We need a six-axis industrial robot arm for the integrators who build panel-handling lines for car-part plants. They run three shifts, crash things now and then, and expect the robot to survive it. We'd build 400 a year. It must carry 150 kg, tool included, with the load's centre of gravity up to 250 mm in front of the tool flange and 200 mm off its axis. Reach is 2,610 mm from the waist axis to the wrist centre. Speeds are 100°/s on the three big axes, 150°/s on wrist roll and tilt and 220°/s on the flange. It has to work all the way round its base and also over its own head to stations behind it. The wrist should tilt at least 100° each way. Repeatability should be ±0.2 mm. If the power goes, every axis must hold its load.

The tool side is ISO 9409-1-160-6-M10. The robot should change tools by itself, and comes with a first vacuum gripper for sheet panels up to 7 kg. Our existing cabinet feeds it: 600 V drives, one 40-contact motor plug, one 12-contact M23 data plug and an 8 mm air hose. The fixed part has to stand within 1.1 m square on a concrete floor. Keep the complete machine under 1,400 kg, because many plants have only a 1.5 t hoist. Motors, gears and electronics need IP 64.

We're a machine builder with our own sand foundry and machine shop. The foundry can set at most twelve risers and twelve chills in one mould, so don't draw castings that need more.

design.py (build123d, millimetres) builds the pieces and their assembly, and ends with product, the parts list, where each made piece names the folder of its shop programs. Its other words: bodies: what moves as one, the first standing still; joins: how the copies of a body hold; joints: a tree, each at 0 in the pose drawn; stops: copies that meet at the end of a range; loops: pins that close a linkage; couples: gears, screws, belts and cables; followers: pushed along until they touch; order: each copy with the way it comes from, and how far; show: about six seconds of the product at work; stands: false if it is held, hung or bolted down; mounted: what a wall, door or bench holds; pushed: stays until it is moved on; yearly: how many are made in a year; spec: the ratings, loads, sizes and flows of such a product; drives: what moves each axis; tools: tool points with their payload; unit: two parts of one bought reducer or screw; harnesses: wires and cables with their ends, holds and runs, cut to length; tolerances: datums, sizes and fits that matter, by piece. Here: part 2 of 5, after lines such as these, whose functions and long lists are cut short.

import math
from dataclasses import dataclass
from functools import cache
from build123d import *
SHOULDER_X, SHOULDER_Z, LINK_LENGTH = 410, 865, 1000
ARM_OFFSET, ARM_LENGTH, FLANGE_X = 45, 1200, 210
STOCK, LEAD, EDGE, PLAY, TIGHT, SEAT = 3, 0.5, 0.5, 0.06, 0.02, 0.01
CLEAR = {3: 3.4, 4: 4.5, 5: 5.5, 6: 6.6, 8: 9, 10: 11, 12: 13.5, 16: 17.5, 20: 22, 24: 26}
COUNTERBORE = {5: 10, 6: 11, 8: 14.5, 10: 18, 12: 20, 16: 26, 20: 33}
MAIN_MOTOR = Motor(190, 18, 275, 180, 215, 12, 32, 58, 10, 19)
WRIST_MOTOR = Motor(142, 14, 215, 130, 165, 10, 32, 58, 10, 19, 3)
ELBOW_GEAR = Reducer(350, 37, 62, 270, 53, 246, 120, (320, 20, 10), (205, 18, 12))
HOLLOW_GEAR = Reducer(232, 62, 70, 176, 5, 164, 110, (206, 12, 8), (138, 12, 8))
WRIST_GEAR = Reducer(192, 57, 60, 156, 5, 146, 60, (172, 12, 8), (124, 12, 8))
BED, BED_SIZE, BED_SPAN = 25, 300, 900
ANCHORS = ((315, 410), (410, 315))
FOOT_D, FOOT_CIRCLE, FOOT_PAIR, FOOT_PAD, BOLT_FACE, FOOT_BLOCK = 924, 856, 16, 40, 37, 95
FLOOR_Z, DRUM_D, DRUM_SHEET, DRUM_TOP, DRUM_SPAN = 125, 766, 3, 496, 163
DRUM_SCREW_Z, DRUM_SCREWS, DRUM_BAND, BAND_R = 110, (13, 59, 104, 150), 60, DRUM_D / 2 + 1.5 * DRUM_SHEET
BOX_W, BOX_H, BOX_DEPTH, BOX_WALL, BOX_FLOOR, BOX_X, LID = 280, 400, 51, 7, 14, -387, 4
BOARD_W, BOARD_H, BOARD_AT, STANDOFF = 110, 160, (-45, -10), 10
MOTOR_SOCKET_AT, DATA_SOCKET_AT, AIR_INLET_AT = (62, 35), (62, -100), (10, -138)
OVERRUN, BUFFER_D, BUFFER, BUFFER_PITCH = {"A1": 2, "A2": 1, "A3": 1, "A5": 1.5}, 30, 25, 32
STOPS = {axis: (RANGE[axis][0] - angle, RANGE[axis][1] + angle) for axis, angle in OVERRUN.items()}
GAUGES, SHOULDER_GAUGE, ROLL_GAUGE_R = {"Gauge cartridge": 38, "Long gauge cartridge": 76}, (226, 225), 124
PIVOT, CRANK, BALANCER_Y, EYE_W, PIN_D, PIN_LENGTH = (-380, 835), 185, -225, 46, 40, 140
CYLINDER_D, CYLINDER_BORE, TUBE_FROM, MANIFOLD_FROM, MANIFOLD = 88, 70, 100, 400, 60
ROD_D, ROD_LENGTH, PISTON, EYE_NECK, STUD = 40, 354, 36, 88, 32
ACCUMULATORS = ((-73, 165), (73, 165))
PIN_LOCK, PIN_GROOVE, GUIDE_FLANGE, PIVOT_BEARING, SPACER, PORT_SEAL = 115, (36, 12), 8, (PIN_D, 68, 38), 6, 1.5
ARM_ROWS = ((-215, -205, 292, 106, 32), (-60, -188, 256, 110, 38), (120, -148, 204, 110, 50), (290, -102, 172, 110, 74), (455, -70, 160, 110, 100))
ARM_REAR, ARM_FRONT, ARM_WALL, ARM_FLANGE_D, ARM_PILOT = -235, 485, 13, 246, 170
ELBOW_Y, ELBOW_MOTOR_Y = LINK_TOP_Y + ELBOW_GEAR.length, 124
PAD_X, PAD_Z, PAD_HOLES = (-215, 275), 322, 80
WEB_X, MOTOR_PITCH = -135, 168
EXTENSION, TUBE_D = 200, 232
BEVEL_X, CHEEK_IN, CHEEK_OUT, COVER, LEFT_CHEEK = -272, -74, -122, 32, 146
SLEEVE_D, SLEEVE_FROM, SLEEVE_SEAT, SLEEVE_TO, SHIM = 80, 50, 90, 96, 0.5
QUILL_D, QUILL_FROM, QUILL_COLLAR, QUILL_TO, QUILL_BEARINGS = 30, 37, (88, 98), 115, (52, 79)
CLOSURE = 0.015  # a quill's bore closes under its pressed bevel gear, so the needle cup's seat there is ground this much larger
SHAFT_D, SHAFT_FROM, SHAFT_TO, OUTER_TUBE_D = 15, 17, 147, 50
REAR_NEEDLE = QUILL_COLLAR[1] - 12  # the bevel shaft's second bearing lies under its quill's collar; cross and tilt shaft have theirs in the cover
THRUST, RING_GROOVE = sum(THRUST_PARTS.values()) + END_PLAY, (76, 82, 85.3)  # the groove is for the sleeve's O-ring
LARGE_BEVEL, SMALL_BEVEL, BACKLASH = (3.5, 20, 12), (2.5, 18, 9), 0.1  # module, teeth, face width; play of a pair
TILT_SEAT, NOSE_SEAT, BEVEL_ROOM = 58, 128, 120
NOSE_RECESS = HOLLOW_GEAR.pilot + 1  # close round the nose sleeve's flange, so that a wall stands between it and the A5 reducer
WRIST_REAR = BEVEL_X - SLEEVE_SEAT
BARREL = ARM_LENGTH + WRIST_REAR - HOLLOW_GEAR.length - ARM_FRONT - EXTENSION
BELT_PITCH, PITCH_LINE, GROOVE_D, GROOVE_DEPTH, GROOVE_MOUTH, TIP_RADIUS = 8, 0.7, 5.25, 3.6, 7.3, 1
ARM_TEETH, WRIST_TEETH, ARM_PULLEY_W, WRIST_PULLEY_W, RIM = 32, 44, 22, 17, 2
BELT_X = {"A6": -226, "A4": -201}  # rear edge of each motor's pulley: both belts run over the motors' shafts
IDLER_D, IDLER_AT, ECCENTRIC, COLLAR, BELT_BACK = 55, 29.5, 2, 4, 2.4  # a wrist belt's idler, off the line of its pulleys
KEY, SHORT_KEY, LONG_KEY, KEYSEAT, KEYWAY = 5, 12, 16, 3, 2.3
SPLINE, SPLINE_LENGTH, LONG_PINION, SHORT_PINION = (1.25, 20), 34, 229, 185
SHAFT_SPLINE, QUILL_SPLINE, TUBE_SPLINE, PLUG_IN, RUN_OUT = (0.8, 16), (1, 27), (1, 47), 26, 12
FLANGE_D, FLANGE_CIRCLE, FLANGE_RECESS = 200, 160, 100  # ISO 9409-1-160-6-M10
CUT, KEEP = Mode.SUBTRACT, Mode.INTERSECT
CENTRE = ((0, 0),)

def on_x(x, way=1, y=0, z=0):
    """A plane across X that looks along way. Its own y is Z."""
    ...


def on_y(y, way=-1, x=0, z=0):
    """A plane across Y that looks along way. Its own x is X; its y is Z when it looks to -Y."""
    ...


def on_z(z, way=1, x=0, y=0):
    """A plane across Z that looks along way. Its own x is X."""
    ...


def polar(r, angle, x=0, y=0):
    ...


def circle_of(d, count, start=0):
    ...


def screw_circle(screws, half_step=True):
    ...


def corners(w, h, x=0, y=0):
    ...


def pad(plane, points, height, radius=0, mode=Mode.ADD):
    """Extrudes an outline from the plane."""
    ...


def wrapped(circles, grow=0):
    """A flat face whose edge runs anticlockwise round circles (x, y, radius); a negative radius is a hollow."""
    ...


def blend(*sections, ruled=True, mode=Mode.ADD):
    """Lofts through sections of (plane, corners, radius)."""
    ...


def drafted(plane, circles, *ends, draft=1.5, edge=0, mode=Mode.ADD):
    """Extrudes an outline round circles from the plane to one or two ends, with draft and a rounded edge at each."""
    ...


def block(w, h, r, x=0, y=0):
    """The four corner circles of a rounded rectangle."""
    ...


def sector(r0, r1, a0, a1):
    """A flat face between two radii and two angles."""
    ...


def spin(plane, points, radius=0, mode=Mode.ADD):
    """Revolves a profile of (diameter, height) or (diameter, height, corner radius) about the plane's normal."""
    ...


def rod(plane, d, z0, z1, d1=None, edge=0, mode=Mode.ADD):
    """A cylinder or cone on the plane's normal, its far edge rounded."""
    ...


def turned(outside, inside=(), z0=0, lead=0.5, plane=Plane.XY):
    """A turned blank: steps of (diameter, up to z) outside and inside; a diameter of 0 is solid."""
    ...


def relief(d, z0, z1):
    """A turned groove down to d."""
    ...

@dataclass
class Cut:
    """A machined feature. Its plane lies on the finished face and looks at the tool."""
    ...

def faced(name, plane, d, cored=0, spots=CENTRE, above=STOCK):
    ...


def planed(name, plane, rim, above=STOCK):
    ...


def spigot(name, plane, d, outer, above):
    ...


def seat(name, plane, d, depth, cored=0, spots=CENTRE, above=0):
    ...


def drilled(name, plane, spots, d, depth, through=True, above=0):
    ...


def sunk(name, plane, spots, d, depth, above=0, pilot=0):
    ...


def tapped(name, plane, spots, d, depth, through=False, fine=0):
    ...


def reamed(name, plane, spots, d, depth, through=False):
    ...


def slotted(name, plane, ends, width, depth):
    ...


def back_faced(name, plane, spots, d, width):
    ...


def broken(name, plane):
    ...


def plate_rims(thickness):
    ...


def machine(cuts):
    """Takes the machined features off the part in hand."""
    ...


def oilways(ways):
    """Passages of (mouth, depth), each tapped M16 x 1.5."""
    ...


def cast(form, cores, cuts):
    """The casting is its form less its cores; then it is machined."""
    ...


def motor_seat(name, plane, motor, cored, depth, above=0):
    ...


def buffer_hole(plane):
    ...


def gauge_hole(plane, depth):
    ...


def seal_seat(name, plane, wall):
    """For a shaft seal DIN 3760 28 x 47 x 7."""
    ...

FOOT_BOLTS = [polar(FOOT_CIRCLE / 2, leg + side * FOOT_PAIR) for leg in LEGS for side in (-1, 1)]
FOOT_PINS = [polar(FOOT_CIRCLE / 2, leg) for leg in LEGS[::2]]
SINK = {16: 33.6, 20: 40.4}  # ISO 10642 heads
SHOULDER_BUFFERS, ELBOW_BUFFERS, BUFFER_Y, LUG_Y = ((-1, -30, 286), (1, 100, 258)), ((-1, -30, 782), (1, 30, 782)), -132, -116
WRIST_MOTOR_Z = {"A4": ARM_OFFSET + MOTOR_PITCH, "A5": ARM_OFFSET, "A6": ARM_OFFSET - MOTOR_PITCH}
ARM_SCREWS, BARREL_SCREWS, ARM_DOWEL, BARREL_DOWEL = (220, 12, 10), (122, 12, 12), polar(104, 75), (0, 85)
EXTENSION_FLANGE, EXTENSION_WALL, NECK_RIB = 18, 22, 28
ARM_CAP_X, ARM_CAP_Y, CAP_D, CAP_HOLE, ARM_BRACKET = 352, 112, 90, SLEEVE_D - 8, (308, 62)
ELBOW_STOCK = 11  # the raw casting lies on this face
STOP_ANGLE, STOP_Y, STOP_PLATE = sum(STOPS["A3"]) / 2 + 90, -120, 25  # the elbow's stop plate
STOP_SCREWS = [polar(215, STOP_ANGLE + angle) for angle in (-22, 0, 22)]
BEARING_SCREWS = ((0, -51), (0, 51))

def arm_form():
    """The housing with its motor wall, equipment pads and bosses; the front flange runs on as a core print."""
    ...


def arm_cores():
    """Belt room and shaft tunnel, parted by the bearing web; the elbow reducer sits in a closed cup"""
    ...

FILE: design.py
ARM_CUTS = [
    faced("elbow reducer face", on_y(ELBOW_Y), ELBOW_GEAR.d + 12, 250, above=ELBOW_STOCK),
    faced("stop plate bosses", on_y(STOP_Y), 58, spots=STOP_SCREWS),
    seat("elbow reducer spigot", on_y(ELBOW_Y), ELBOW_GEAR.spigot, ELBOW_GEAR.spigot_length - 1, 254),
    seat("cup floor", on_y(ELBOW_Y + ELBOW_GEAR.spigot_length - 1), ELBOW_GEAR.spigot, 4, above=0.1),
    *seal_seat("elbow", on_y(ELBOW_Y + ELBOW_GEAR.spigot_length + 3), 14),
    tapped("elbow reducer screws", on_y(ELBOW_Y), screw_circle(ELBOW_GEAR.case_screws), 10, 20),
    tapped("stop plate screws", on_y(STOP_Y), STOP_SCREWS, 16, 38),
    planed("bracket pad", on_y(ELBOW_Y, -1, *ARM_BRACKET), [(*p, 11) for p in corners(116, 66)]),
    tapped("bracket screws", on_y(ELBOW_Y, -1, *ARM_BRACKET), ((-32, 0), (32, 0)), 8, 17),
    planed("elbow motor face", on_y(ELBOW_MOTOR_Y, 1), [(*p, 11) for p in corners(214, 214)], above=6),
    *motor_seat("elbow", on_y(ELBOW_MOTOR_Y, 1), MAIN_MOTOR, 164, 25),
    faced("cap face", on_y(ARM_CAP_Y, 1, ARM_CAP_X, ARM_OFFSET), 110),
    seat("cap bore", on_y(ARM_CAP_Y, 1, ARM_CAP_X, ARM_OFFSET), CAP_D, 10, CAP_HOLE),
    planed("motor wall", on_x(ARM_REAR, -1), [(*p, 11) for p in corners(224, 630, 0, 25)], above=6),
    seat("A5 motor spigot", on_x(ARM_REAR, -1, z=ARM_OFFSET), WRIST_MOTOR.spigot, 5, 120),
    *[seat(f"{axis} motor slide", on_x(ARM_REAR, -1, z=WRIST_MOTOR_Z[axis]), WRIST_MOTOR.spigot + 0.5, 5, 112, [(0, side * WRIST_MOTOR.take_up) for side in (-1, 1)], 0.1) for axis in BELT_X],
    tapped("wrist motor screws", on_x(ARM_REAR, -1), [(x, y + z) for z in WRIST_MOTOR_Z.values() for x, y in circle_of(WRIST_MOTOR.circle, 4, 45)], 10, ARM_ROWS[0][0] - ARM_REAR, through=True),
    seat("web face", on_x(WEB_X - STOCK, -1, z=ARM_OFFSET), 90, STOCK, 68, above=1),
    sunk("retainer faces", on_x(WEB_X - STOCK, -1, z=ARM_OFFSET), BEARING_SCREWS, 19.5, STOCK),
    seat("tube bearing", on_x(WEB_X, -1, z=ARM_OFFSET), 80, 16, 68),
    faced("front face", on_x(ARM_FRONT, z=ARM_OFFSET), ARM_FLANGE_D + 6, 150),
    seat("front pilot", on_x(ARM_FRONT, z=ARM_OFFSET), ARM_PILOT, 7, 160),
    tapped("front screws", on_x(ARM_FRONT, z=ARM_OFFSET), screw_circle(ARM_SCREWS, False), 10, 23),
    reamed("front dowel", on_x(ARM_FRONT, z=ARM_OFFSET), [ARM_DOWEL], 10, 10),
    *[planed("equipment pad", on_z(PAD_Z), [(*p, 11) for p in corners(66, 146, x)], above=6) for x in PAD_X],
    tapped("equipment screws", on_z(PAD_Z), [(x, side * PAD_HOLES / 2) for x in PAD_X for side in (-1, 1)], 12, 24),
    broken("edges of reducer face and bracket pad", on_y(ELBOW_Y)),
    broken("edges of the stop plate bosses", on_y(STOP_Y)),
    broken("edge of the elbow motor face", on_y(ELBOW_MOTOR_Y, 1)),
    broken("edge of the cap face", on_y(ARM_CAP_Y, 1)),
    broken("edge of the front face", on_x(ARM_FRONT)),
]
ARM_JIG = [tapped("bearing screws", on_x(WEB_X, -1, z=ARM_OFFSET), BEARING_SCREWS, 6, 14)]


def make_arm_housing():
    with BuildPart() as arm:
        cast(arm_form(), arm_cores(), ARM_CUTS + ARM_JIG)
    return arm.part


def make_elbow_stop():
    """A segment on the arm's side; the link arm's buffers meet its two ends"""
    ends = [[(Rot(0, 0, angle) * Pos(x + side * BUFFER, z - LINK_LENGTH + k * 33)).position for k in (side, -side)] for angle, (side, x, z) in zip(STOPS["A3"], ELBOW_BUFFERS)]
    rear, front = ([(p.X, p.Y, 2) for p in end] for end in ends)
    outer, inner = ([(*polar(r, STOP_ANGLE + side * angle), 40) for angle in (-16, 16)] for r, side in ((254, 1), (192, -1)))
    with BuildPart() as stop:
        pad(Plane.XY, front + outer + rear + inner, STOP_PLATE)
        with Locations(on_z(STOP_PLATE)), Locations(*STOP_SCREWS):
            CounterSinkHole(CLEAR[16] / 2, SINK[16] / 2, STOP_PLATE, 90)
    return stop.part


@cache
def extension_form():
    """Along Z from the arm's front face: flange, ribbed neck and tube, with a core print at each end."""
    with BuildPart() as form:
        spin(Plane.XY, [(0, -40), (ARM_FLANGE_D, -40), (ARM_FLANGE_D, 19.5, 4), (180, 22.5, 5), (180, 68, 8), (TUBE_D, 80, 6), (TUBE_D, EXTENSION + 40), (0, EXTENSION + 40)])
        for angle in range(0, 360, 90):
            for y in (-NECK_RIB, NECK_RIB):
                blend(*[(Plane(Rot(0, 0, angle)).offset(z), [(78, y - 5), (top, y - 3.5, 2), (top, y + 3.5, 2), (78, y + 5)]) for z, top in ((15, 114), (82, 109))])
    return form.part


@cache
def extension_cores():
    with BuildPart() as core:
        spin(Plane.XY, [(0, -90), (260, -90), (260, -STOCK), (ARM_PILOT + 6, -STOCK), (ARM_PILOT + 6, -8), (152, -8), (152, 78, 12), (206, 92, 8),
                        (206, EXTENSION - EXTENSION_WALL - 2, 8), (80, EXTENSION - EXTENSION_WALL - 2), (80, EXTENSION + STOCK), (260, EXTENSION + STOCK), (260, EXTENSION + 90), (0, EXTENSION + 90)])
    return [core.part]


EXTENSION_CUTS = [
    faced("front face", on_z(EXTENSION), TUBE_D + 6, 70),
    seat("barrel pilot", on_z(EXTENSION), 90, 7, 80),
    drilled("barrel screws", on_z(EXTENSION), screw_circle(BARREL_SCREWS), CLEAR[12], EXTENSION_WALL + 2),
    reamed("barrel dowel", on_z(EXTENSION), [BARREL_DOWEL], 10.05, 11),
    faced("spigot end", on_z(-5, -1), ARM_PILOT + 12, 140),
    spigot("rear spigot", on_z(0, -1), ARM_PILOT - 2 * PLAY, ARM_FLANGE_D + 6, 5),
    sunk("barrel screw faces", on_z(EXTENSION - EXTENSION_WALL - 2, -1), screw_circle(BARREL_SCREWS), 25, 2),
    drilled("arm screws", on_z(0, -1), screw_circle(ARM_SCREWS, False), CLEAR[10], 22),
    reamed("arm dowel", on_z(0, -1), [(ARM_DOWEL[0], -ARM_DOWEL[1])], 10.05, 11),
    back_faced("screw faces", on_z(EXTENSION_FLANGE, -1), [polar(130.5, pair + a) for pair in (0, 90, 180, 270) for a in (-31, 0, 31)], 63, 6),
    *plate_rims(EXTENSION),
]


def make_arm_extension():
    with BuildPart() as extension:
        cast(extension_form(), extension_cores(), EXTENSION_CUTS)
    return extension.part


# ---------------------------------------------------------------- wrist castings

CHEEK_LINE, BELT_CASE = [(BEVEL_X, 0, 84), (0, 0, 88)], [(BEVEL_X, 0, 64), (0, 0, 66)]
COVER_SCREWS, COVER_POCKETS = ([*[polar(r, a) for a in (-50, 0, 50)], *[polar(r - 4, a, BEVEL_X) for a in (130, 180, 230)],
                                *[(x, side * (r - 4 * x / BEVEL_X)) for x in (-20, -100, -180, -255) for side in (-1, 1)]] for r in (78, 82))
COVER_PINS, COVER_SEAT = ((-60, 77), (-218, -75)), 13
PULLEY_AT, IDLER_SIDE = {"A6": QUILL_COLLAR[1], "A5": QUILL_TO + THRUST}, {"A6": 1, "A5": -1}
IDLER_BOSSES = {axis: on_y(COLLAR - RIM - z, -1, BEVEL_X / 2 + ECCENTRIC, IDLER_SIDE[axis] * IDLER_AT) for axis, z in PULLEY_AT.items()}
SLEEVE_SCREWS, HUB_SCREWS = circle_of(95, 4, 45), (178, 16, 8)
NOSE_LUG, ROLL_GAUGE = 102, on_x(WRIST_REAR + 31, z=ROLL_GAUGE_R)
TILT_BUFFERS = [Plane(Rot(0, angle, 0) * on_z(side * (NOSE_LUG + BUFFER), -side, 98).location) for angle, side in zip(STOPS["A5"], (1, -1))]


def sleeve_seat(name, plane, depth=SLEEVE_SEAT - SLEEVE_FROM + 1):
    return [seat(f"{name} sleeve bore", plane, SLEEVE_D, depth, SLEEVE_D - 8), tapped(f"{name} sleeve screws", plane, SLEEVE_SCREWS, 5, 12)]


@cache
def wrist_form():
    """A round neck that squares up into the bevel case, with the belt case on its right and a thin cheek on its left."""
    with BuildPart() as form:
        blend(*[(on_x(x), corners(w, h), r) for x, w, h, r in ((WRIST_REAR + 10, 190, 190, 92), (-310, 200, 184, 60), (-250, 204, 182, 42), (-185, 204, 182, 36))], ruled=False)
        rod(on_x(0), 204, WRIST_REAR - STOCK, WRIST_REAR + 22, edge=5)
        add(Solid.make_loft([(on_y(y) * wrapped(CHEEK_LINE, grow)).outer_wire() for y, grow in ((CHEEK_IN, -24), (CHEEK_IN - 24, 0), (CHEEK_OUT - STOCK, 0))], True))
        rows = ((-262, 50, 98, 56), (-190, 60, 124, 89), (-124, 112, 142, 102), (-104, 121, 143, 105), (0, 121, 143, 109))
        blend(*[(on_x(x), [(y0, -h, 3), (y1, -h, 16), (y1, h, 16), (y0, h, 3)]) for x, y0, y1, h in rows])
        spin(on_y(0, 1), [(0, 120), (220, 120, 2), (220, 140, 8), (206, LEFT_CHEEK + STOCK), (0, LEFT_CHEEK + STOCK)])
        rod(on_y(0, 1, BEVEL_X), 110, 60, 118, 102)
        extrude(on_x(WRIST_REAR + 1) * wrapped([(0, 86, 22), (0, ROLL_GAUGE_R, 11)]), 30, dir=(1, 0, 0))
        for angle, plane in zip(STOPS["A5"], TILT_BUFFERS):
            pad(plane, corners(36, 40), -48, 4)
            spin(Plane(Rot(0, angle + math.copysign(5, angle), 0) * on_x(0).location), [(0, 78), (140, 78), (195, 110), (195, 150), (0, 150)], mode=CUT)
    return form.part


@cache
def wrist_cores():
    """Bevel case and belt case"""
    with BuildPart() as core:
        pad(on_x(BEVEL_X - SLEEVE_FROM), corners(132, 144), BEVEL_ROOM, 40)
        rod(on_x(BEVEL_X, -1), SLEEVE_D - 8, 0, 160)
        rod(on_y(0, x=BEVEL_X), SLEEVE_D - 8, -200, 100)
        rod(on_y(0), SLEEVE_D - 8, 60, 100)
        extrude(on_y(-SLEEVE_SEAT - STOCK) * wrapped(BELT_CASE), 80, dir=(0, -1, 0))
        for boss in IDLER_BOSSES.values():
            rod(boss, 30, -30, STOCK, 26, mode=CUT)
    with BuildPart() as eye:
        rod(on_y(0, 1), WRIST_GEAR.carrier - 8, 105, 200)
    return [core.part, eye.part]


WRIST_CUTS = [
    faced("hub face", on_y(LEFT_CHEEK, 1), 216, 130),
    seat("hub bore", on_y(LEFT_CHEEK, 1), WRIST_GEAR.carrier, 27, WRIST_GEAR.carrier - 8),
    tapped("hub screws", on_y(LEFT_CHEEK, 1), screw_circle(HUB_SCREWS), 8, 18),
    drilled("gauge's passage", on_y(LEFT_CHEEK, 1), [(HUB_SCREWS[0] / 2, 0)], CLEAR[8], 27),
    seat("cap face", on_y(118, 1, BEVEL_X), 104, STOCK, CAP_HOLE, above=1),
    seat("cap bore", on_y(115, 1, BEVEL_X), CAP_D, 10, CAP_HOLE),
    planed("cover face", on_y(CHEEK_OUT), [(*p, 11) for p in corners(470, 196, BEVEL_X / 2)]),
    *[cut for name, x in (("cross", BEVEL_X), ("tilt", 0)) for cut in (
        seat(f"{name} sleeve face", on_y(-SLEEVE_SEAT - STOCK, x=x), 114, STOCK, SLEEVE_D - 8, above=1), *sleeve_seat(name, on_y(-SLEEVE_SEAT, x=x)))],
    *[cut for boss in IDLER_BOSSES.values() for cut in (faced("idler boss", boss, 36), tapped("idler screw", boss, CENTRE, 8, 15))],
    tapped("cover screws", on_y(CHEEK_OUT), COVER_SCREWS, 6, 14),
    reamed("cover pins", on_y(CHEEK_OUT), COVER_PINS, 6, 8),
    faced("rear face", on_x(WRIST_REAR, -1), 210, 60),
    *sleeve_seat("rear", on_x(WRIST_REAR, -1)),
    tapped("reducer screws", on_x(WRIST_REAR, -1), screw_circle(HOLLOW_GEAR.carrier_screws), 8, 18),
    broken("edge of the cover face", on_y(CHEEK_OUT)),
    broken("edge of the rear face", on_x(WRIST_REAR, -1)),
]
WRIST_JIG = [*map(buffer_hole, TILT_BUFFERS), gauge_hole(ROLL_GAUGE, 30)]
WRIST_OILWAYS = [(on_z(91 * way, way, -228, 10), 22) for way in (1, -1)]  # fill and drain


def make_wrist_housing():
    with BuildPart() as housing:
        cast(wrist_form(), wrist_cores(), WRIST_CUTS + WRIST_JIG)
        oilways(WRIST_OILWAYS)
    return housing.part


@cache
def cover_form():
    """The belt case's lid, drawn in the wrist's frame, with a pocket for each screw and a boss for each shaft's outer bearing."""
    with BuildPart() as form:
        drafted(on_y(CHEEK_OUT + STOCK), CHEEK_LINE, COVER + STOCK, draft=4, edge=14)
        drafted(on_y(CHEEK_OUT + STOCK), BELT_CASE, -20, draft=3)
        for x, z in COVER_POCKETS:
            rod(on_y(CHEEK_OUT, -1, x, z), 20, COVER_SEAT + 2, COVER + 1, 21.4, mode=CUT)
    return form.part


@cache
def cover_cores():
    with BuildPart() as core:
        drafted(on_y(CHEEK_OUT + STOCK), BELT_CASE, -20, COVER - 5, draft=3)
        for x in (BEVEL_X, 0):
            rod(on_y(0, x=x), 50, SHAFT_TO + 4, SHAFT_TO - 7, 46, mode=CUT)
    return [core.part]


COVER_CUTS = [
    planed("joint face", on_y(CHEEK_OUT, 1), [(*p, 11) for p in corners(470, 196, BEVEL_X / 2)]),
    seat("bearing seats", on_y(7 - SHAFT_TO, 1), 28 + TIGHT, 7, spots=((BEVEL_X, 0), (0, 0))),
    sunk("shaft reliefs", on_y(-SHAFT_TO, 1), ((BEVEL_X, 0), (0, 0)), 24, 1.5),
    drilled("screw holes", on_y(CHEEK_OUT, 1), COVER_SCREWS, CLEAR[6], COVER),
    reamed("pins", on_y(CHEEK_OUT, 1), [(x, -z) for x, z in COVER_PINS], 6, 9),
    sunk("screw faces", on_y(CHEEK_OUT - COVER_SEAT - 2), COVER_SCREWS, COUNTERBORE[6], 2),
    broken("edge of the joint face", on_y(CHEEK_OUT, 1)),
]


def make_wrist_cover():
    with BuildPart() as cover:
        cast(cover_form(), cover_cores(), COVER_CUTS)
    return cover.part


@cache
def head_form():
    """A barrel on the tilt axis that tapers toward the belt case, and a lugged nose for the A6 reducer."""
    with BuildPart() as form:
        spin(on_y(0, 1), [(0, CHEEK_IN - 1), (124, CHEEK_IN - 1), (128, -70), (172, -70, 8), (220, 0, 30), (220, 116, 3), (0, 116)])
        spin(on_x(0), [(0, 20), (136, 20), (140, 80, 20), (190, 110, 12), (192, NOSE_SEAT + STOCK), (0, NOSE_SEAT + STOCK)])
        for way in (-1, 1):
            drafted(on_z(50 * way, way), block(64, 50, 14, NOSE_SEAT - 33), NOSE_LUG - 50, draft=5, edge=5)
        drafted(on_x(-80, -1), block(70, 56, 10, 22), 33, draft=5, edge=4)
    return form.part


@cache
def head_cores():
    """Bevel room and the pockets of both reducers"""
    with BuildPart() as core:
        spin(on_y(0, 1), [(0, -50), (112, -50), (118, -55), (150, -55, 8), (190, 2, 20), (190, 34, 6), (0, 34)])
        rod(on_x(0), 112, SLEEVE_FROM, 120, mode=CUT)
        spin(on_x(0), [(0, 30), (SLEEVE_D - 8, 30), (SLEEVE_D - 8, SLEEVE_SEAT + STOCK), (118, SLEEVE_SEAT + STOCK), (140, 115), (140, 190), (0, 190)])
        rod(on_y(TILT_SEAT, 1), 214, 20, -6, edge=6, mode=CUT)  # the wall between the A5 reducer's open pocket and the A6 reducer's room
        spin(on_y(0, 1), [(0, -130), (88, -130), (88, -46), (76, -46), (76, TILT_SEAT + STOCK), (198, TILT_SEAT + STOCK), (201, 170), (0, 170)])
    return [core.part]


HEAD_CUTS = [
    faced("bearing face", on_y(CHEEK_IN + 2), 132, 80),
    seat("tilt bearing", on_y(CHEEK_IN + 2), 100 - SEAT, 10, 88),
    seat("tilt seal", on_y(CHEEK_IN + 12), 95, 9, 88),
    seat("A5 reducer face", on_y(TILT_SEAT + STOCK, 1), WRIST_GEAR.d + 3, STOCK, 76, above=1),
    seat("A5 reducer spigot", on_y(TILT_SEAT, 1), WRIST_GEAR.spigot, 7, 76),
    tapped("A5 reducer screws", on_y(TILT_SEAT, 1), screw_circle(WRIST_GEAR.case_screws), 8, 16),
    faced("nose face", on_x(NOSE_SEAT), 200, 130),
    seat("A6 reducer spigot", on_x(NOSE_SEAT), WRIST_GEAR.spigot, 7, 140),
    tapped("A6 reducer screws", on_x(NOSE_SEAT), screw_circle(WRIST_GEAR.case_screws), 8, 16),
    seat("nose sleeve face", on_x(SLEEVE_SEAT + STOCK), NOSE_RECESS, STOCK, SLEEVE_D - 8, above=15),
    *sleeve_seat("nose", on_x(SLEEVE_SEAT), 62),
]
HEAD_OILWAYS = [(on_z(109.5 * way, way, y=16), 18) for way in (1, -1)]  # fill and drain of the bevel room


def make_wrist_head():
    with BuildPart() as head:
        cast(head_form(), head_cores(), HEAD_CUTS)
        oilways(HEAD_OILWAYS)
    return head.part


# ---------------------------------------------------------------- gearing and shafts

def keyway(bore, z0, z1, width=KEY, top=None, way=1):
    """Broaches a keyway on the +X side of a bore, or on the other."""
    top = top or bore / 2 + KEYWAY
    pad(on_z(z0 - 1), corners(top, width, way * top / 2), z1 - z0 + 2, mode=CUT)


def keyseat(d, z, length):
    run = (length - KEY) / 2
    return slotted("keyseat", on_x(d / 2), ((0, z - run), (0, z + run)), KEY, KEYSEAT)


def half_tooth(module, teeth, r, backlash):
    """Half the angle that a 20 degree involute tooth takes at radius r."""
    base = module * teeth / 2 * math.cos(math.radians(20))
    involute = [math.tan(t) - t for t in (math.radians(20), math.acos(min(1, base / r)))]
    return math.degrees((math.pi / 2 - backlash / module) / teeth + involute[0] - involute[1])


def spline_d(spline, height=1):
    """The diameter so many modules above the pitch circle: by default over the tips."""
    return round(spline[0] * (spline[1] + 2 * height), 2)


def spline_flanks(spline, grow=0):
    """Four points on each flank, from the root up and anticlockwise from a tooth on +X."""
    module, teeth = spline
    radii = [spline_d(spline, k) / 2 + grow for k in (-1.25, -0.55, 0.2, 1)]
    return [[polar(r, 360 * k / teeth + side * half_tooth(module, teeth, r - grow, -2 * grow)) for r in radii] for k in range(teeth) for side in (-1, 1)]


def spline_socket(spline):
    """The section of a hub that slides on the spline."""
    flanks, edges = spline_flanks(spline, PLAY / 2), []
    for k, (flank, following) in enumerate(zip(flanks, flanks[1:] + flanks[:1])):
        end = 0 if k % 2 else -1
        edges += [Edge.make_line(*flank[:2]), Edge.make_three_point_arc(*flank[1:]), Edge.make_line(flank[end], following[end])]
    return Face(Wire(edges))


def hobbed(spline, z0, z1):
    """Cuts the gaps of a spline."""
    left, right = spline_flanks(spline)[1:3]
    edges = [edge for flank in (left, right) for edge in (Edge.make_line(*flank[:2]), Edge.make_three_point_arc(*flank[1:]))]
    mouth = Wire.make_polygon([left[3], Vector(left[3]) * 1.02, Vector(right[3]) * 1.02, right[3]], close=False)
    gap = Solid.extrude(Pos(0, 0, z0) * Face(Wire([*edges, *mouth.edges(), Edge.make_line(left[0], right[0])])), (0, 0, z1 - z0))
    add([Rot(0, 0, 360 * k / spline[1]) * gap for k in range(spline[1])], mode=CUT)


PINION_BORE, PINION_RELIEF, PINION_HUB, PINION_TRACK = (6, 52), (41, 64), 72, 28
HUB_D, SNUG = {MAIN_MOTOR: 52, WRIST_MOTOR: 46}, 1.5 * TIGHT  # a motor's hub is pushed on by hand


def hub_lock(motor, z=20):
    """The hole for a hub's set screw, opposite the key."""
    return tapped("set screw", on_x(-HUB_D[motor] / 2, -1, z=z), CENTRE, 8, 12, through=True)


def hub_bore(d, stock=0):
    """The bore of a hub that is warmed and pressed on, less any grinding stock."""
    return d - TIGHT - 2 * stock


def pinion_blank(length, stock=0):
    with BuildPart() as blank:
        teeth = length - SPLINE_LENGTH
        turned([(HUB_D[MAIN_MOTOR], PINION_HUB), (PINION_TRACK + 2 * stock, teeth - RUN_OUT), (21, teeth), (spline_d(SPLINE), length)], [(hub_bore(MAIN_MOTOR.shaft + SNUG, stock), PINION_RELIEF[1]), (0, length)], PINION_BORE[0])
        rod(Plane.XY, PINION_RELIEF[0], PINION_BORE[1], PINION_RELIEF[1], mode=CUT)
    return blank.part


def input_pinion(length):
    """From the motor's face: a keyed hub, the seal's hardened and ground track, and the spline that enters the reducer."""
    with BuildPart() as pinion:
        add(pinion_blank(length))
        machine([hub_lock(MAIN_MOTOR)])
        pad(on_z(PINION_BORE[0]), corners(MAIN_MOTOR.key_top + 0.3, MAIN_MOTOR.key, (MAIN_MOTOR.key_top + 0.3) / 2), PINION_BORE[1] - PINION_BORE[0], mode=CUT)
        hobbed(SPLINE, length - SPLINE_LENGTH, length)
    return pinion.part


def make_long_pinion():
    return input_pinion(LONG_PINION)


def make_short_pinion():
    return input_pinion(SHORT_PINION)


def bevel_point(bevel, height, scale=1.0):
    """(r, z) of a point on a mitre gear's back cone, so many modules above the pitch cone, and scaled toward the apex."""
    module, teeth, _ = bevel
    return tuple(scale * module * (teeth / 2 + side * height / math.sqrt(2)) for side in (1, -1))


def bevel_toe(bevel):
    return 1 - bevel[2] * math.sqrt(2) / (bevel[0] * bevel[1])


def bevel_gap(bevel):
    """Points (r, half width, z) on one flank of a tooth gap at the heel, from the root up: a spherical involute of 20 degrees."""
    module, teeth, _ = bevel
    base, points = math.asin(math.cos(math.radians(20)) / math.sqrt(2)), []

    def involute(cone):
        return math.acos(min(1, math.cos(cone) / math.cos(base))) / math.sin(base) - math.acos(min(1, math.tan(base) / math.tan(cone)))

    for height in (-1.2, -0.8, -0.45, 0, 0.45, 0.9, 1.3):
        r, z = bevel_point(bevel, height)
        half = (math.pi + BACKLASH / module) / teeth / 2 + involute(math.atan2(r, z)) - involute(math.pi / 4)
        ray = Vector(r * math.cos(half), r * math.sin(half), z)
        points.append(tuple(ray * (module * teeth / (ray.X + ray.Z))))
    return points


def bevel_blank(bevel, bore, front, hub, end, stock):
    toe = bevel_toe(bevel)
    cone = [(2 * r, z) for r, z in (bevel_point(bevel, -1.5, toe), bevel_point(bevel, 1, toe), bevel_point(bevel, 1), bevel_point(bevel, -2))]
    dish = [(cone[0][0] - 3, front), (cone[0][0] - 3, cone[0][1])] if front else []
    front = front or cone[0][1]
    with BuildPart() as blank:
        spin(Plane.XY, [(hub_bore(bore, stock), front), *dish, *cone, (hub, cone[-1][1]), (hub, end - LEAD), (hub - 2 * LEAD, end), (bore + 2 * LEAD, end), (hub_bore(bore, stock), end - LEAD - stock)])
    return blank.part


def large_bevel_blank(stock=0):
    return bevel_blank(LARGE_BEVEL, QUILL_D, 33, 40, QUILL_BEARINGS[0], stock)


def small_bevel_blank(stock=0):
    return bevel_blank(SMALL_BEVEL, SHAFT_D, 0, 28, QUILL_FROM - THRUST, stock)


def mitre_gear(bevel, blank, bore):
    """Straight teeth that run to the apex at the origin, with a gap on +X. Each pair is lapped together after hardening, and stays together."""
    sections = []
    for scale in (bevel_toe(bevel) - 0.05, 1.05):
        left, right = ([Vector(r, side * w, z) * scale for r, w, z in bevel_gap(bevel)] for side in (1, -1))
        sections.append(Wire([Edge.make_spline(left), Edge.make_line(left[-1], right[-1]), Edge.make_spline(right[::-1]), Edge.make_line(right[0], left[0])]))
    gap = Solid.make_loft(sections, True)
    with BuildPart() as gear:
        add(blank)
        add([Rot(0, 0, 360 * k / bevel[1]) * gap for k in range(bevel[1])], mode=CUT)
        keyway(bore, 10, QUILL_BEARINGS[0])
    return gear.part


def make_large_bevel():
    return mitre_gear(LARGE_BEVEL, large_bevel_blank(), QUILL_D)


def make_small_bevel():
    return mitre_gear(SMALL_BEVEL, small_bevel_blank(), SHAFT_D)


def pulley_d(teeth):
    return round(teeth * BELT_PITCH / math.pi - 2 * PITCH_LINE, 1)


def pulley_teeth(teeth, z, way, width):
    """HTD grooves from the open end at z, as far as the pulley's one flange: a round floor, flared flanks and rounded tips."""
    d, circles = pulley_d(teeth), []
    tips, floors = d / 2 - TIP_RADIUS, d / 2 - GROOVE_DEPTH + GROOVE_D / 2
    mouth = math.degrees(math.asin(GROOVE_MOUTH / 2 / tips))
    for angle in (360 * k / teeth for k in range(teeth)):
        circles += [(*polar(tips, angle - mouth), TIP_RADIUS), (*polar(floors, angle), -GROOVE_D / 2), (*polar(tips, angle + mouth), TIP_RADIUS)]
    return [spigot("tooth tips", on_z(z - way * width, way), d + 0.4, d + 12, width), Cut("teeth", "belt grooves", on_z(z, way), circles, d, width)]


ARM_RIM_D, WRIST_RIM_D = round(pulley_d(ARM_TEETH) + 8), round(pulley_d(WRIST_TEETH) + 7)
MOTOR_HUBS = {"A4": (7, 20), "A6": (48, 40)}  # free end of the hub and its set screw, from the motor's face
TUBE_X = {"A6": -174, "A4": -154}  # rear ends of the drive tubes
TUBE_HUB, PULLEY_BEARING_X = 19, -198


def motor_pulley_span(axis):
    start = BELT_X[axis] - ARM_REAR
    return start, start + RIM + ARM_PULLEY_W


def motor_pulley_blank(axis, stock=0):
    """From the motor's face; the hub lies behind the teeth of A4, and ahead of those of A6."""
    (start, end), hub = motor_pulley_span(axis), MOTOR_HUBS[axis][0]
    steps = [(HUB_D[WRIST_MOTOR], start), (ARM_RIM_D, end)] if hub < start else [(ARM_RIM_D, end), (HUB_D[WRIST_MOTOR], hub)]
    with BuildPart() as blank:
        turned(steps, [(hub_bore(WRIST_MOTOR.shaft + SNUG, stock), max(end, hub))], min(start, hub))
    return blank.part


def motor_pulley_cuts(axis):
    return pulley_teeth(ARM_TEETH, motor_pulley_span(axis)[1], 1, ARM_PULLEY_W)


def motor_pulley(axis):
    with BuildPart() as pulley:
        add(motor_pulley_blank(axis))
        machine([*motor_pulley_cuts(axis), hub_lock(WRIST_MOTOR, MOTOR_HUBS[axis][1])])
        keyway(WRIST_MOTOR.shaft, 0, WRIST_MOTOR.shaft_length, WRIST_MOTOR.key, WRIST_MOTOR.key_top + 0.3)
    return pulley.part


def make_a4_motor_pulley():
    return motor_pulley("A4")


def make_a6_motor_pulley():
    return motor_pulley("A6")


TUBE_BORE = {"A6": QUILL_D, "A4": OUTER_TUBE_D}


def tube_pulley_blank(axis, stock=0):
    """From the tube's end. The A6 pulley's neck runs in a bearing in the A4 pulley, close to both belts, whose pulls cancel there."""
    rear, bearing = BELT_X[axis] + RIM - TUBE_X[axis], PULLEY_BEARING_X - TUBE_X[axis]
    outside, inside = {"A6": ([(54, bearing), (50 + SEAT + 2 * stock, bearing + 8), (49.5, TUBE_HUB)], [(42, 0)]),
                       "A4": ([(72, 7), (62, TUBE_HUB)], [(hub_bore(65 + PLAY, stock), bearing + 7), (61, 0)])}[axis]
    with BuildPart() as blank:
        turned([(ARM_RIM_D, rear + ARM_PULLEY_W + RIM), *outside], [*inside, (hub_bore(TUBE_BORE[axis], stock), TUBE_HUB)], rear)
    return blank.part


def tube_pulley_cuts(axis):
    return pulley_teeth(ARM_TEETH, BELT_X[axis] + RIM - TUBE_X[axis], -1, ARM_PULLEY_W)


def tube_pulley(axis):
    with BuildPart() as pulley:
        add(tube_pulley_blank(axis))
        machine(tube_pulley_cuts(axis))
        keyway(TUBE_BORE[axis], 0, TUBE_HUB)
    return pulley.part


def make_a4_tube_pulley():
    return tube_pulley("A4")


def make_a6_tube_pulley():
    return tube_pulley("A6")


WRIST_PULLEY_CUTS = pulley_teeth(WRIST_TEETH, WRIST_PULLEY_W, 1, WRIST_PULLEY_W - RIM)

def wrist_pulley_blank(bore):
    with BuildPart() as blank:
        turned([(WRIST_RIM_D, WRIST_PULLEY_W)], [(bore - 2 * TIGHT, WRIST_PULLEY_W)])
    return blank.part


def wrist_pulley(bore):
    with BuildPart() as pulley:
        add(wrist_pulley_blank(bore))
        machine(WRIST_PULLEY_CUTS)
        keyway(bore, 0, WRIST_PULLEY_W)
    return pulley.part


def make_a5_wrist_pulley():
    return wrist_pulley(SHAFT_D)


def make_a6_wrist_pulley():
    return wrist_pulley(QUILL_D)


# Shafts are drawn from the apex of their bevel gears. The wrist unplugs from the arm at three splines:
# the inner shaft's in its sleeve, the middle tube's in its coupling and the outer tube's in the A4 reducer.
APEX_X = ARM_LENGTH + BEVEL_X
INNER_END, MIDDLE_END, OUTER_END = APEX_X - ARM_REAR - WRIST_MOTOR.shaft_length + PLUG_IN, APEX_X - TUBE_X["A6"], APEX_X - TUBE_X["A4"]
MIDDLE_FROM, OUTER_FROM, TILT_FROM, NOSE_END = 136, 175, -TILT_SEAT - PLUG_IN, NOSE_SEAT + PLUG_IN
BEVEL_END, FLOAT, SPLINE_STEP = 171, 0.5, PLUG_IN + RUN_OUT / 2
COUPLING_TO, INNER_FROM, INNER_BEARING = MIDDLE_FROM + PLUG_IN, BEVEL_END + FLOAT, MIDDLE_END - TUBE_HUB - 15  # the inner shaft's cup lies clear of the pressed pulley
KEYS = {"Quill": ((44, SHORT_KEY), (106.5, SHORT_KEY)), "Nose shaft": ((44, SHORT_KEY),), "Cross shaft": ((24.5, SHORT_KEY), (129, LONG_KEY)), "Tilt shaft": ((129, LONG_KEY),),
        "Bevel shaft": ((24.5, SHORT_KEY),), "Inner shaft": (), "Middle tube": ((MIDDLE_END - 10, LONG_KEY),), "Outer tube": ((OUTER_END - 10, LONG_KEY),)}  # middle and length
SHAFT_SIZE = {"Quill": QUILL_D, "Nose shaft": QUILL_D, "Cross shaft": SHAFT_D, "Tilt shaft": SHAFT_D, "Bevel shaft": SHAFT_D, "Inner shaft": SHAFT_D, "Middle tube": QUILL_D, "Outer tube": OUTER_TUBE_D}
SHAFTS = {  # start, steps outside, steps inside
    "Quill": (QUILL_FROM, [(QUILL_D + SEAT, QUILL_COLLAR[0]), (35, QUILL_COLLAR[1]), (QUILL_D + SEAT, QUILL_TO)], [(21 + CLOSURE, QUILL_FROM + 12.5), (20, REAR_NEEDLE), (21, QUILL_TO)]),
    "Nose shaft": (QUILL_FROM, [(QUILL_D + SEAT, QUILL_COLLAR[0]), (35, QUILL_COLLAR[1]), (spline_d(QUILL_SPLINE), NOSE_END)], []),
    "Cross shaft": (SHAFT_FROM, [(SHAFT_D + SEAT, SHAFT_TO)], []),
    "Tilt shaft": (TILT_FROM, [(spline_d(SHAFT_SPLINE), TILT_FROM + SPLINE_STEP), (SHAFT_D + SEAT, SHAFT_TO)], []),
    "Bevel shaft": (SHAFT_FROM, [(SHAFT_D + SEAT, BEVEL_END - SPLINE_STEP), (spline_d(SHAFT_SPLINE), BEVEL_END)], []),
    "Inner shaft": (INNER_FROM, [(spline_d(SHAFT_SPLINE), INNER_FROM + SPLINE_STEP), (SHAFT_D + SEAT, INNER_END - SPLINE_STEP), (spline_d(SHAFT_SPLINE), INNER_END)], []),
    "Middle tube": (MIDDLE_FROM, [(spline_d(QUILL_SPLINE), MIDDLE_FROM + SPLINE_STEP), (QUILL_D + SEAT, MIDDLE_END)], [(20, INNER_BEARING), (21, MIDDLE_END)]),
    "Outer tube": (OUTER_FROM, [(spline_d(TUBE_SPLINE), OUTER_FROM + SPLINE_STEP), (OUTER_TUBE_D + SEAT, OUTER_END)], [(37, OUTER_FROM + 12), (35, OUTER_END)]),
}
SPLINES = {  # the spline, and where each begins
    "Nose shaft": (QUILL_SPLINE, NOSE_SEAT), "Tilt shaft": (SHAFT_SPLINE, TILT_FROM), "Bevel shaft": (SHAFT_SPLINE, BEVEL_END - PLUG_IN),
    "Inner shaft": (SHAFT_SPLINE, INNER_FROM, INNER_END - PLUG_IN), "Middle tube": (QUILL_SPLINE, MIDDLE_FROM), "Outer tube": (TUBE_SPLINE, OUTER_FROM)}
NEEDLE_CUPS, GROUND = (21, 21 + CLOSURE, 37), (35, SHAFT_D + SEAT, QUILL_D + SEAT, OUTER_TUBE_D + SEAT)


def splines_of(name):
    spline, *starts = SPLINES.get(name, [None])
    return [(spline, z, z + PLUG_IN) for z in starts]


def shaft_blank(name, stock=0):
    """Behind each spline lies a relief for the hob; the thinnest takes 115 MPa at the motor's peak torque."""
    start, outside, inside = SHAFTS[name]
    with BuildPart() as blank:
        turned([(d + 2 * stock * (d in GROUND), z) for d, z in outside], [(hub_bore(d, stock) if d in NEEDLE_CUPS else d, z) for d, z in inside], start)
        for spline, z0, z1 in splines_of(name):
            relief(spline_d(spline, -1.375), *((z1, z1 + RUN_OUT) if z0 == start else (z0 - RUN_OUT, z0)))
    return blank.part


def shaft_cuts(name):
    return [keyseat(SHAFT_SIZE[name], *seat_at) for seat_at in KEYS[name]]


def drive_shaft(name):
    with BuildPart() as shaft:
        add(shaft_blank(name))
        machine(shaft_cuts(name))
        for teeth in splines_of(name):
            hobbed(*teeth)
    return shaft.part


def make_quill():
    return drive_shaft("Quill")


def make_nose_shaft():
    return drive_shaft("Nose shaft")


def make_cross_shaft():
    return drive_shaft("Cross shaft")


def make_tilt_shaft():
    return drive_shaft("Tilt shaft")


def make_bevel_shaft():
    return drive_shaft("Bevel shaft")


def make_inner_shaft():
    return drive_shaft("Inner shaft")


def make_middle_tube():
    return drive_shaft("Middle tube")


def make_outer_tube():
    return drive_shaft("Outer tube")


SLEEVE_ENDS = BEVEL_END - PLUG_IN, INNER_FROM + PLUG_IN


def spline_sleeve_blank():
    with BuildPart() as blank:
        turned([(18.5, SLEEVE_ENDS[1])], [(spline_d(SHAFT_SPLINE, -1), SLEEVE_ENDS[1])], SLEEVE_ENDS[0], 0.8)
    return blank.part


def make_spline_sleeve():
    """Set on the bevel shaft in retaining compound; the inner shaft plugs into it."""
    with BuildPart() as sleeve:
        add(spline_sleeve_blank())
        extrude(on_z(SLEEVE_ENDS[0]) * spline_socket(SHAFT_SPLINE), 2 * PLUG_IN + FLOAT, dir=(0, 0, 1), mode=CUT)
    return sleeve.part


def tube_coupling_blank(stock=0):
    with BuildPart() as blank:
        turned([(43, COUPLING_TO)], [(hub_bore(QUILL_D, stock), QUILL_TO + 10), (spline_d(QUILL_SPLINE, -0.9), COUPLING_TO)], QUILL_COLLAR[1])
        rod(Plane.XY, 36, QUILL_TO, MIDDLE_FROM, mode=CUT)
    return blank.part


def make_tube_coupling():
    """Pressed on the rear quill, over the bevel shaft's thrust bearing; the middle tube plugs into it."""
    with BuildPart() as coupling:
        add(tube_coupling_blank())
        keyway(QUILL_D, QUILL_COLLAR[1], QUILL_TO)
        extrude(on_z(MIDDLE_FROM) * spline_socket(QUILL_SPLINE), PLUG_IN, dir=(0, 0, 1), mode=CUT)
    return coupling.part


RETAINER = 4


def make_bearing_retainer():
    """Holds the drive tubes' bearing in the arm's web."""
    (_, reach) = BEARING_SCREWS[1]
    half = [(0, 0, 43), (9.5, 45.5, -3), (0, reach, 7), (-9.5, 45.5, -3)]
    with BuildPart() as retainer:
        extrude(wrapped(half + [(-x, -y, r) for x, y, r in half]), RETAINER, dir=(0, 0, 1))
        Hole(73 / 2)
        with Locations(*BEARING_SCREWS):
            Hole(CLEAR[6] / 2)
    return retainer.part


def make_sleeve_shim():
    """Cut in thicknesses of 0.2 to 0.8 and picked at assembly: it sets a bevel gear's cone distance, and so the pair's backlash."""
    with BuildPart() as shim:
        rod(Plane.XY, 108, 0, SHIM)
        Hole(SLEEVE_D / 2 + 0.5)
        with Locations(*SLEEVE_SCREWS):
            Hole(3)
    return shim.part


SLEEVE_SINK = 11.4


def make_bearing_sleeve(stock=0):
    """Carries a quill's two bearings and its seal; on the tilt axis the head's bearing and seal run on its ground outside."""
    with BuildPart() as sleeve:
        turned([(SLEEVE_D - TIGHT + 2 * stock, SLEEVE_SEAT + SHIM), (HOLLOW_GEAR.pilot - PLAY, SLEEVE_TO)], [(47 - SEAT, QUILL_BEARINGS[0] + 9), (43, QUILL_BEARINGS[1]), (47 - SEAT, SLEEVE_TO)], SLEEVE_FROM)
        relief(*RING_GROOVE)
        with Locations(on_z(SLEEVE_TO)), Locations(*SLEEVE_SCREWS):
            CounterSinkHole(CLEAR[5] / 2, SLEEVE_SINK / 2, SLEEVE_TO - SLEEVE_SEAT, 90)
    return sleeve.part


BARREL_CUTS = [
    tapped("extension screws", on_z(0, -1), screw_circle(BARREL_SCREWS), 12, 24),
    reamed("dowel", on_z(0, -1), [(BARREL_DOWEL[0], -BARREL_DOWEL[1])], 10, 10),
    sunk("screw heads", on_z(0, -1), screw_circle(HOLLOW_GEAR.case_screws), COUNTERBORE[8], 18),
    drilled("reducer screws", on_z(18, -1), screw_circle(HOLLOW_GEAR.case_screws), CLEAR[8], BARREL - 18),
]
BARREL_OILWAYS = [(on_y(way * TUBE_D / 2, way, z=54), 38) for way in (1, -1)]  # fill and drain
BARREL_JIG = [tapped("conduit guide", on_x(TUBE_D / 2, z=20), CENTRE, 10, 18)]


def make_wrist_barrel():
    """The A4 reducer's grease room, between extension and reducer."""
    with BuildPart() as barrel:
        turned([(90 - PLAY, 0), (TUBE_D, BARREL)], [(68, 3), (56, 36), (160, BARREL - 7), (HOLLOW_GEAR.spigot, BARREL)], -5, 1)
        machine(BARREL_CUTS + BARREL_JIG)
        oilways(BARREL_OILWAYS)
    return barrel.part


HUB_NECK, HUB_FLANGE = LEFT_CHEEK - TILT_SEAT - WRIST_GEAR.length, 14
HUB_CUTS = [cut for name, screws, deep in (("cheek", HUB_SCREWS, HUB_FLANGE), ("reducer", WRIST_GEAR.carrier_screws, HUB_NECK + HUB_FLANGE)) for cut in (
    sunk(f"{name} screw heads", on_z(HUB_NECK + HUB_FLANGE), screw_circle(screws), COUNTERBORE[8], 7),
    drilled(f"{name} screws", on_z(HUB_NECK + HUB_FLANGE - 7), screw_circle(screws), CLEAR[8], deep - 7))]
TILT_GAUGE = on_z(HUB_NECK + HUB_FLANGE - 6, x=HUB_SCREWS[0] / 2)
HUB_CUTS += [sunk("gauge face", TILT_GAUGE.offset(6), CENTRE, COUNTERBORE[8], 6), gauge_hole(TILT_GAUGE, HUB_FLANGE - 6)]


def make_tilt_hub():
    """The round cover on the left cheek: it ties the A5 reducer's carrier to the wrist housing."""
    with BuildPart() as hub:
        top = HUB_NECK + HUB_FLANGE
        turned([(WRIST_GEAR.pilot - PLAY, 0), (WRIST_GEAR.carrier - PLAY, HUB_NECK), (200, top), (100, top + 3)], z0=-5, lead=1)
        machine(HUB_CUTS)
    return hub.part


FLANGE = FLANGE_X - NOSE_SEAT - WRIST_GEAR.length
TOOL_SCREWS, TOOL_DOWEL = circle_of(FLANGE_CIRCLE, 6), [polar(FLANGE_CIRCLE / 2, 90)]
CHANGER_SCREWS, PLATE_SCREWS = circle_of(FLANGE_CIRCLE, 6, 30), circle_of(125, 6, 30)
FLANGE_CUTS = [
    sunk("screw heads", on_z(0), screw_circle(WRIST_GEAR.carrier_screws), COUNTERBORE[8], 10),
    drilled("reducer screws", on_z(-10), screw_circle(WRIST_GEAR.carrier_screws), CLEAR[8], FLANGE - 10),
    reamed("tool dowel", on_z(0), TOOL_DOWEL, 10, 10.5),
]
FLANGE_JIG = [tapped("tool screws", on_z(0), TOOL_SCREWS, 10, FLANGE, through=True), drilled("zero mark", on_x(93, z=5 - FLANGE), CENTRE, 3, 0.6, through=False)]


def make_tool_flange():
    """ISO 9409-1-160-6-M10, its face at z = 0."""
    with BuildPart() as flange:
        turned([(WRIST_GEAR.pilot - PLAY, -FLANGE), (186, -10), (FLANGE_D, 0)], [(0, -8.5), (FLANGE_RECESS, 0)], -FLANGE - 5)
        machine(FLANGE_JIG + FLANGE_CUTS)
    return flange.part


IDLER_CUTS = [drilled("screw", on_z(COLLAR + 13), [(ECCENTRIC, 0)], 8.4, COLLAR + 13), drilled("spanner holes", on_z(COLLAR + 13), ((0, -10.5), (0, 10.5)), 4, COLLAR + 13)]


def idler_blank():
    with BuildPart() as blank:
        turned([(36, COLLAR), (30 + SEAT, COLLAR + 13)])
    return blank.part


def make_idler_eccentric():
    """Carries a wrist belt's idler; it is turned with a pin spanner to set the belt, and clamped by its screw"""
    with BuildPart() as eccentric:
        add(idler_blank())
        machine(IDLER_CUTS)
    return eccentric.part


# ---------------------------------------------------------------- counterbalance, along Z from its rear pivot

BOTTOM_THREAD = (74, 2, 22)  # diameter, pitch, length


def make_cylinder_tube(stock=0):
    with BuildPart() as tube:
        turned([(CYLINDER_D, MANIFOLD_FROM + 5)], [(BOTTOM_THREAD[0], TUBE_FROM + BOTTOM_THREAD[2] + 5), (CYLINDER_BORE - 2 * stock, MANIFOLD_FROM + 5)], TUBE_FROM)
    return tube.part


BREATHER = on_z(EYE_NECK, -1, -31)
BOTTOM_CUTS = [drilled("vent", BREATHER, CENTRE, 5, TUBE_FROM + BOTTOM_THREAD[2] - EYE_NECK), tapped("breather", BREATHER, CENTRE, 6, 8),
               drilled("spanner holes", on_z(EYE_NECK, -1), circle_of(72, 2, 40), 5, 7, through=False)]


def make_cylinder_bottom():
    with BuildPart() as bottom:
        turned([(24, EYE_NECK), (CYLINDER_D, TUBE_FROM), (BOTTOM_THREAD[0], TUBE_FROM + BOTTOM_THREAD[2])], z0=EYE_NECK - STUD, lead=1.5)
        relief(20, EYE_NECK - 6, EYE_NECK)
        relief(71, TUBE_FROM, TUBE_FROM + 4)
        machine(BOTTOM_CUTS)
    return bottom.part


def make_piston_rod():
    with BuildPart() as piston_rod:
        turned([(24, 0), (ROD_D, ROD_LENGTH), (24, ROD_LENGTH + STUD)], z0=-STUD, lead=1.5)
        relief(20, -6, 0)
        relief(20, ROD_LENGTH, ROD_LENGTH + 6)
    return piston_rod.part


PISTON_GROOVE = (60, -20, -13)
PISTON_CUTS = [drilled("spanner holes", on_z(-PISTON, -1), ((-22, 0), (22, 0)), 8, 10, through=False)]


def make_piston():
    with BuildPart() as piston:
        turned([(CYLINDER_BORE - 0.1, 0)], [(24, -6), (24.2, 0)], -PISTON)
        relief(*PISTON_GROOVE)
        machine(PISTON_CUTS)
    return piston.part


EYE_LINE = [(0, 0, 52), (EYE_NECK - 6, -20, 6), (EYE_NECK - 6, 20, 6)]
NIPPLE, EYE_SEAT = on_y(52, 1), (EYE_W + PIVOT_BEARING[2]) / 2
EYE_CUTS = [sunk("passage", on_z(EYE_W / 2), CENTRE, 62, EYE_W + 0.5), seat("bearing seat", on_z(EYE_W / 2), PIVOT_BEARING[1] - TIGHT, EYE_SEAT, 62), tapped("stud", on_x(EYE_NECK), CENTRE, 24, STUD + 3)]
EYE_JIG = [tapped("grease way", NIPPLE, CENTRE, 6, 19, through=True)]


def make_pivot_eye():
    with BuildPart() as eye:
        extrude(wrapped(EYE_LINE), EYE_W / 2, both=True)
        machine(EYE_CUTS + EYE_JIG)
    return eye.part


def make_pivot_spacer():
    return ring(PIN_D + 0.2, 48, SPACER)


PIN_GROOVE_Z = (-PIN_LOCK - PIN_GROOVE[1] / 2, -PIN_LOCK + PIN_GROOVE[1] / 2)
PIN_CUTS = [tapped("puller", on_z(8), CENTRE, 12, 18)]


def pin_blank(stock=0):
    with BuildPart() as blank:
        turned([(PIN_D - PLAY / 2 + 2 * stock, 0), (62, 8)], z0=-PIN_LENGTH, lead=1)
        relief(PIN_GROOVE[0], *PIN_GROOVE_Z)
    return blank.part


def make_pivot_pin():
    """It slides through the bearing's inner ring, and a set screw in its groove keeps it in."""
    with BuildPart() as pin:
        add(pin_blank())
        machine(PIN_CUTS)
    return pin.part


MANIFOLD_HALF, MANIFOLD_TOP, GALLERY_Z = 96, 188, 24
MANIFOLD_LINE = [(-54, -54, 30), (54, -54, 30), (54, 110, 24), (MANIFOLD_HALF, 140, 8), (MANIFOLD_HALF, MANIFOLD_TOP, 8),
                 (-MANIFOLD_HALF, MANIFOLD_TOP, 8), (-MANIFOLD_HALF, 140, 8), (-54, 110, 24)]
PLUG_PORTS = [on_x(way * MANIFOLD_HALF, way, ACCUMULATORS[0][1], GALLERY_Z) for way in (-1, 1)]
TOP_PORT, GAUGE_PORT = on_y(MANIFOLD_TOP, 1, 0, GALLERY_Z), on_x(-54, -1, 0, GALLERY_Z)
GUIDE_SCREWS = circle_of(70, 4, 45)
OIL_PORTS, ACCUMULATOR_PORTS = (*PLUG_PORTS, TOP_PORT, GAUGE_PORT), [(x, -y) for x, y in ACCUMULATORS]
MANIFOLD_CUTS = [
    sunk("rod passage", on_z(0, -1), CENTRE, ROD_D + 1, MANIFOLD + 0.5),
    seat("tube socket", on_z(0, -1), CYLINDER_D + 0.2, 5, ROD_D + 1),
    seat("gallery", on_z(5, -1), 56, 27, ROD_D + 1),
    sunk("accumulator seal faces", on_z(0, -1), ACCUMULATOR_PORTS, 38, PORT_SEAL),
    tapped("accumulator ports", on_z(0, -1), ACCUMULATOR_PORTS, 22, 17, fine=1.5),
    *[sunk("port's seal face", plane, CENTRE, 25, PORT_SEAL, 1) for plane in OIL_PORTS],
    seat("seal and guide", on_z(MANIFOLD), 50, 24, ROD_D + 1),
    tapped("guide screws", on_z(MANIFOLD), GUIDE_SCREWS, 6, 10),
]
MANIFOLD_OILWAYS = [(TOP_PORT, MANIFOLD_TOP - 24), (GAUGE_PORT, 30), *[(plane, MANIFOLD_HALF + 1) for plane in PLUG_PORTS]]
MANIFOLD_JIG = drilled("clamping holes", on_z(MANIFOLD), corners(68, 60, 0, 92), 6.6, MANIFOLD)


def make_manifold():
    """The cylinder's head: it guides the rod and leads the oil to both accumulators."""
    with BuildPart() as manifold:
        pad(Plane.XY, MANIFOLD_LINE, MANIFOLD)
        machine([MANIFOLD_JIG, *MANIFOLD_CUTS])
        oilways(MANIFOLD_OILWAYS)
    return manifold.part


GUIDE_CUTS = [drilled("screws", on_z(GUIDE_FLANGE), GUIDE_SCREWS, CLEAR[6], GUIDE_FLANGE)]


def make_rod_guide():
    """The gland: its four screws hold the rod seal against 11 kN of oil, and it carries the wiper."""
    with BuildPart() as guide:
        turned([(50 - PLAY / 2, 0), (84, GUIDE_FLANGE)], [(ROD_D + 0.08, GUIDE_FLANGE - 4), (48, GUIDE_FLANGE)], -16)
        machine(GUIDE_CUTS)
    return guide.part


GUARD, GUARD_W, GUARD_BEND, GUARD_SCREWS, CLIP_Z = 3, 40, 12, ((-13, 16), (13, 16)), -286
GUARD_LINE = [(MANIFOLD_TOP, 44), (MANIFOLD_TOP, -24), (245, -81), (245, -205), (205, -245), (CYLINDER_D / 2, -245), (CYLINDER_D / 2, -294)]  # y and z of its inner face
GUARD_SEAT = on_x(-GUARD_W / 2)
GUARD_CUTS = [drilled("screws and plug", TOP_PORT.offset(GUARD), spots, d, GUARD) for spots, d in ((GUARD_SCREWS, CLEAR[6]), (CENTRE, 26))]
MANIFOLD_CUTS.append(tapped("guard screws", TOP_PORT, GUARD_SCREWS, 6, 12))


def make_accumulator_guard():
    """A strap of round-edged strip from the manifold over both accumulators to the cylinder's tube, in the manifold's frame."""
    inner = [Vector(*p) for p in GUARD_LINE]
    normals = [Vector(0, 0, 1).cross(b - a).normalized() for a, b in zip(inner, inner[1:])]
    outer = [p + (a + b) * GUARD / (1 + a.dot(b)) for p, a, b in zip(inner, normals[:1] + normals, normals + normals[-1:])]
    radii = [(0, 0), *[(GUARD_BEND, GUARD_BEND + GUARD)[::-1 if a.cross(b).Z > 0 else 1] for a, b in zip(normals, normals[1:])], (0, 0)]
    with BuildPart() as guard:
        pad(GUARD_SEAT, [(p.X, p.Y, r) for p, (r, _) in zip(inner, radii)] + [(p.X, p.Y, r) for p, (_, r) in zip(outer, radii)][::-1], GUARD_W)
        fillet([edge for edge in faces().filter_by(Axis.X).edges() if edge.length > GUARD + EDGE], EDGE)
        machine(GUARD_CUTS)
    return guard.part


# ---------------------------------------------------------------- bedplates, drum, connector box, brackets

def plate(points, thickness, radius, holes=(), cuts=(), windows=()):
    """A laser-cut plate with round holes (spots, diameter), windows and drilled features."""
    with BuildPart() as part:
        pad(Plane.XY, points, thickness, radius)
        for spots, d in holes:
            with Locations(*spots):
                Hole(d / 2)
        for window in windows:
            pad(Plane.XY, window, thickness, 3, CUT)
        machine(cuts)
    return part.part


BED_MIDDLE = (BED_SPAN - BED_SIZE) / 2
BED_CUTS = [tapped("foot bolts", on_z(BED), FOOT_BOLTS[:2], 24, BED, through=True), reamed("locating pin", on_z(BED), FOOT_PINS[:1], 20, BED, through=True)]


def make_bedplate():
    return plate(corners(BED_SIZE, BED_SIZE, BED_MIDDLE, BED_MIDDLE), BED, 4, [(ANCHORS, 20)], BED_CUTS + plate_rims(BED))


def make_drum_half():
    with BuildPart() as drum:
        extrude(on_z(FOOT_BLOCK) * sector(DRUM_D / 2, DRUM_D / 2 + DRUM_SHEET, 0, DRUM_SPAN), DRUM_TOP - FOOT_BLOCK, dir=(0, 0, 1))
        for angle in DRUM_SCREWS:
            rod(Plane((0, 0, DRUM_SCREW_Z), z_dir=(*polar(1, angle), 0)), 7, DRUM_D / 2 - 5, DRUM_D / 2 + 5, mode=CUT)
    return drum.part


def make_drum_band():
    """Round-edged strip, spot-welded round a drum half's upper edge."""
    with BuildPart() as band:
        with BuildSketch(on_y(0, x=BAND_R, z=DRUM_TOP - DRUM_BAND / 2)):
            RectangleRounded(DRUM_SHEET, DRUM_BAND, EDGE)
        revolve(axis=Axis.Z, revolution_arc=DRUM_SPAN)
    return band.part


LID_SCREWS = corners(BOX_W - 26, BOX_H - 26)
BOARD_HOLES = [(i * (BOARD_W / 2 - 5), j * (BOARD_H / 2 - 5)) for i in (-1, 1) for j in (-1, 0, 1)]
BOARD_POSTS = [(BOARD_AT[0] + x, BOARD_AT[1] + y) for x, y in BOARD_HOLES]
SOCKET_SCREWS = [*corners(32, 130, *MOTOR_SOCKET_AT), *corners(28, 28, *DATA_SOCKET_AT)]
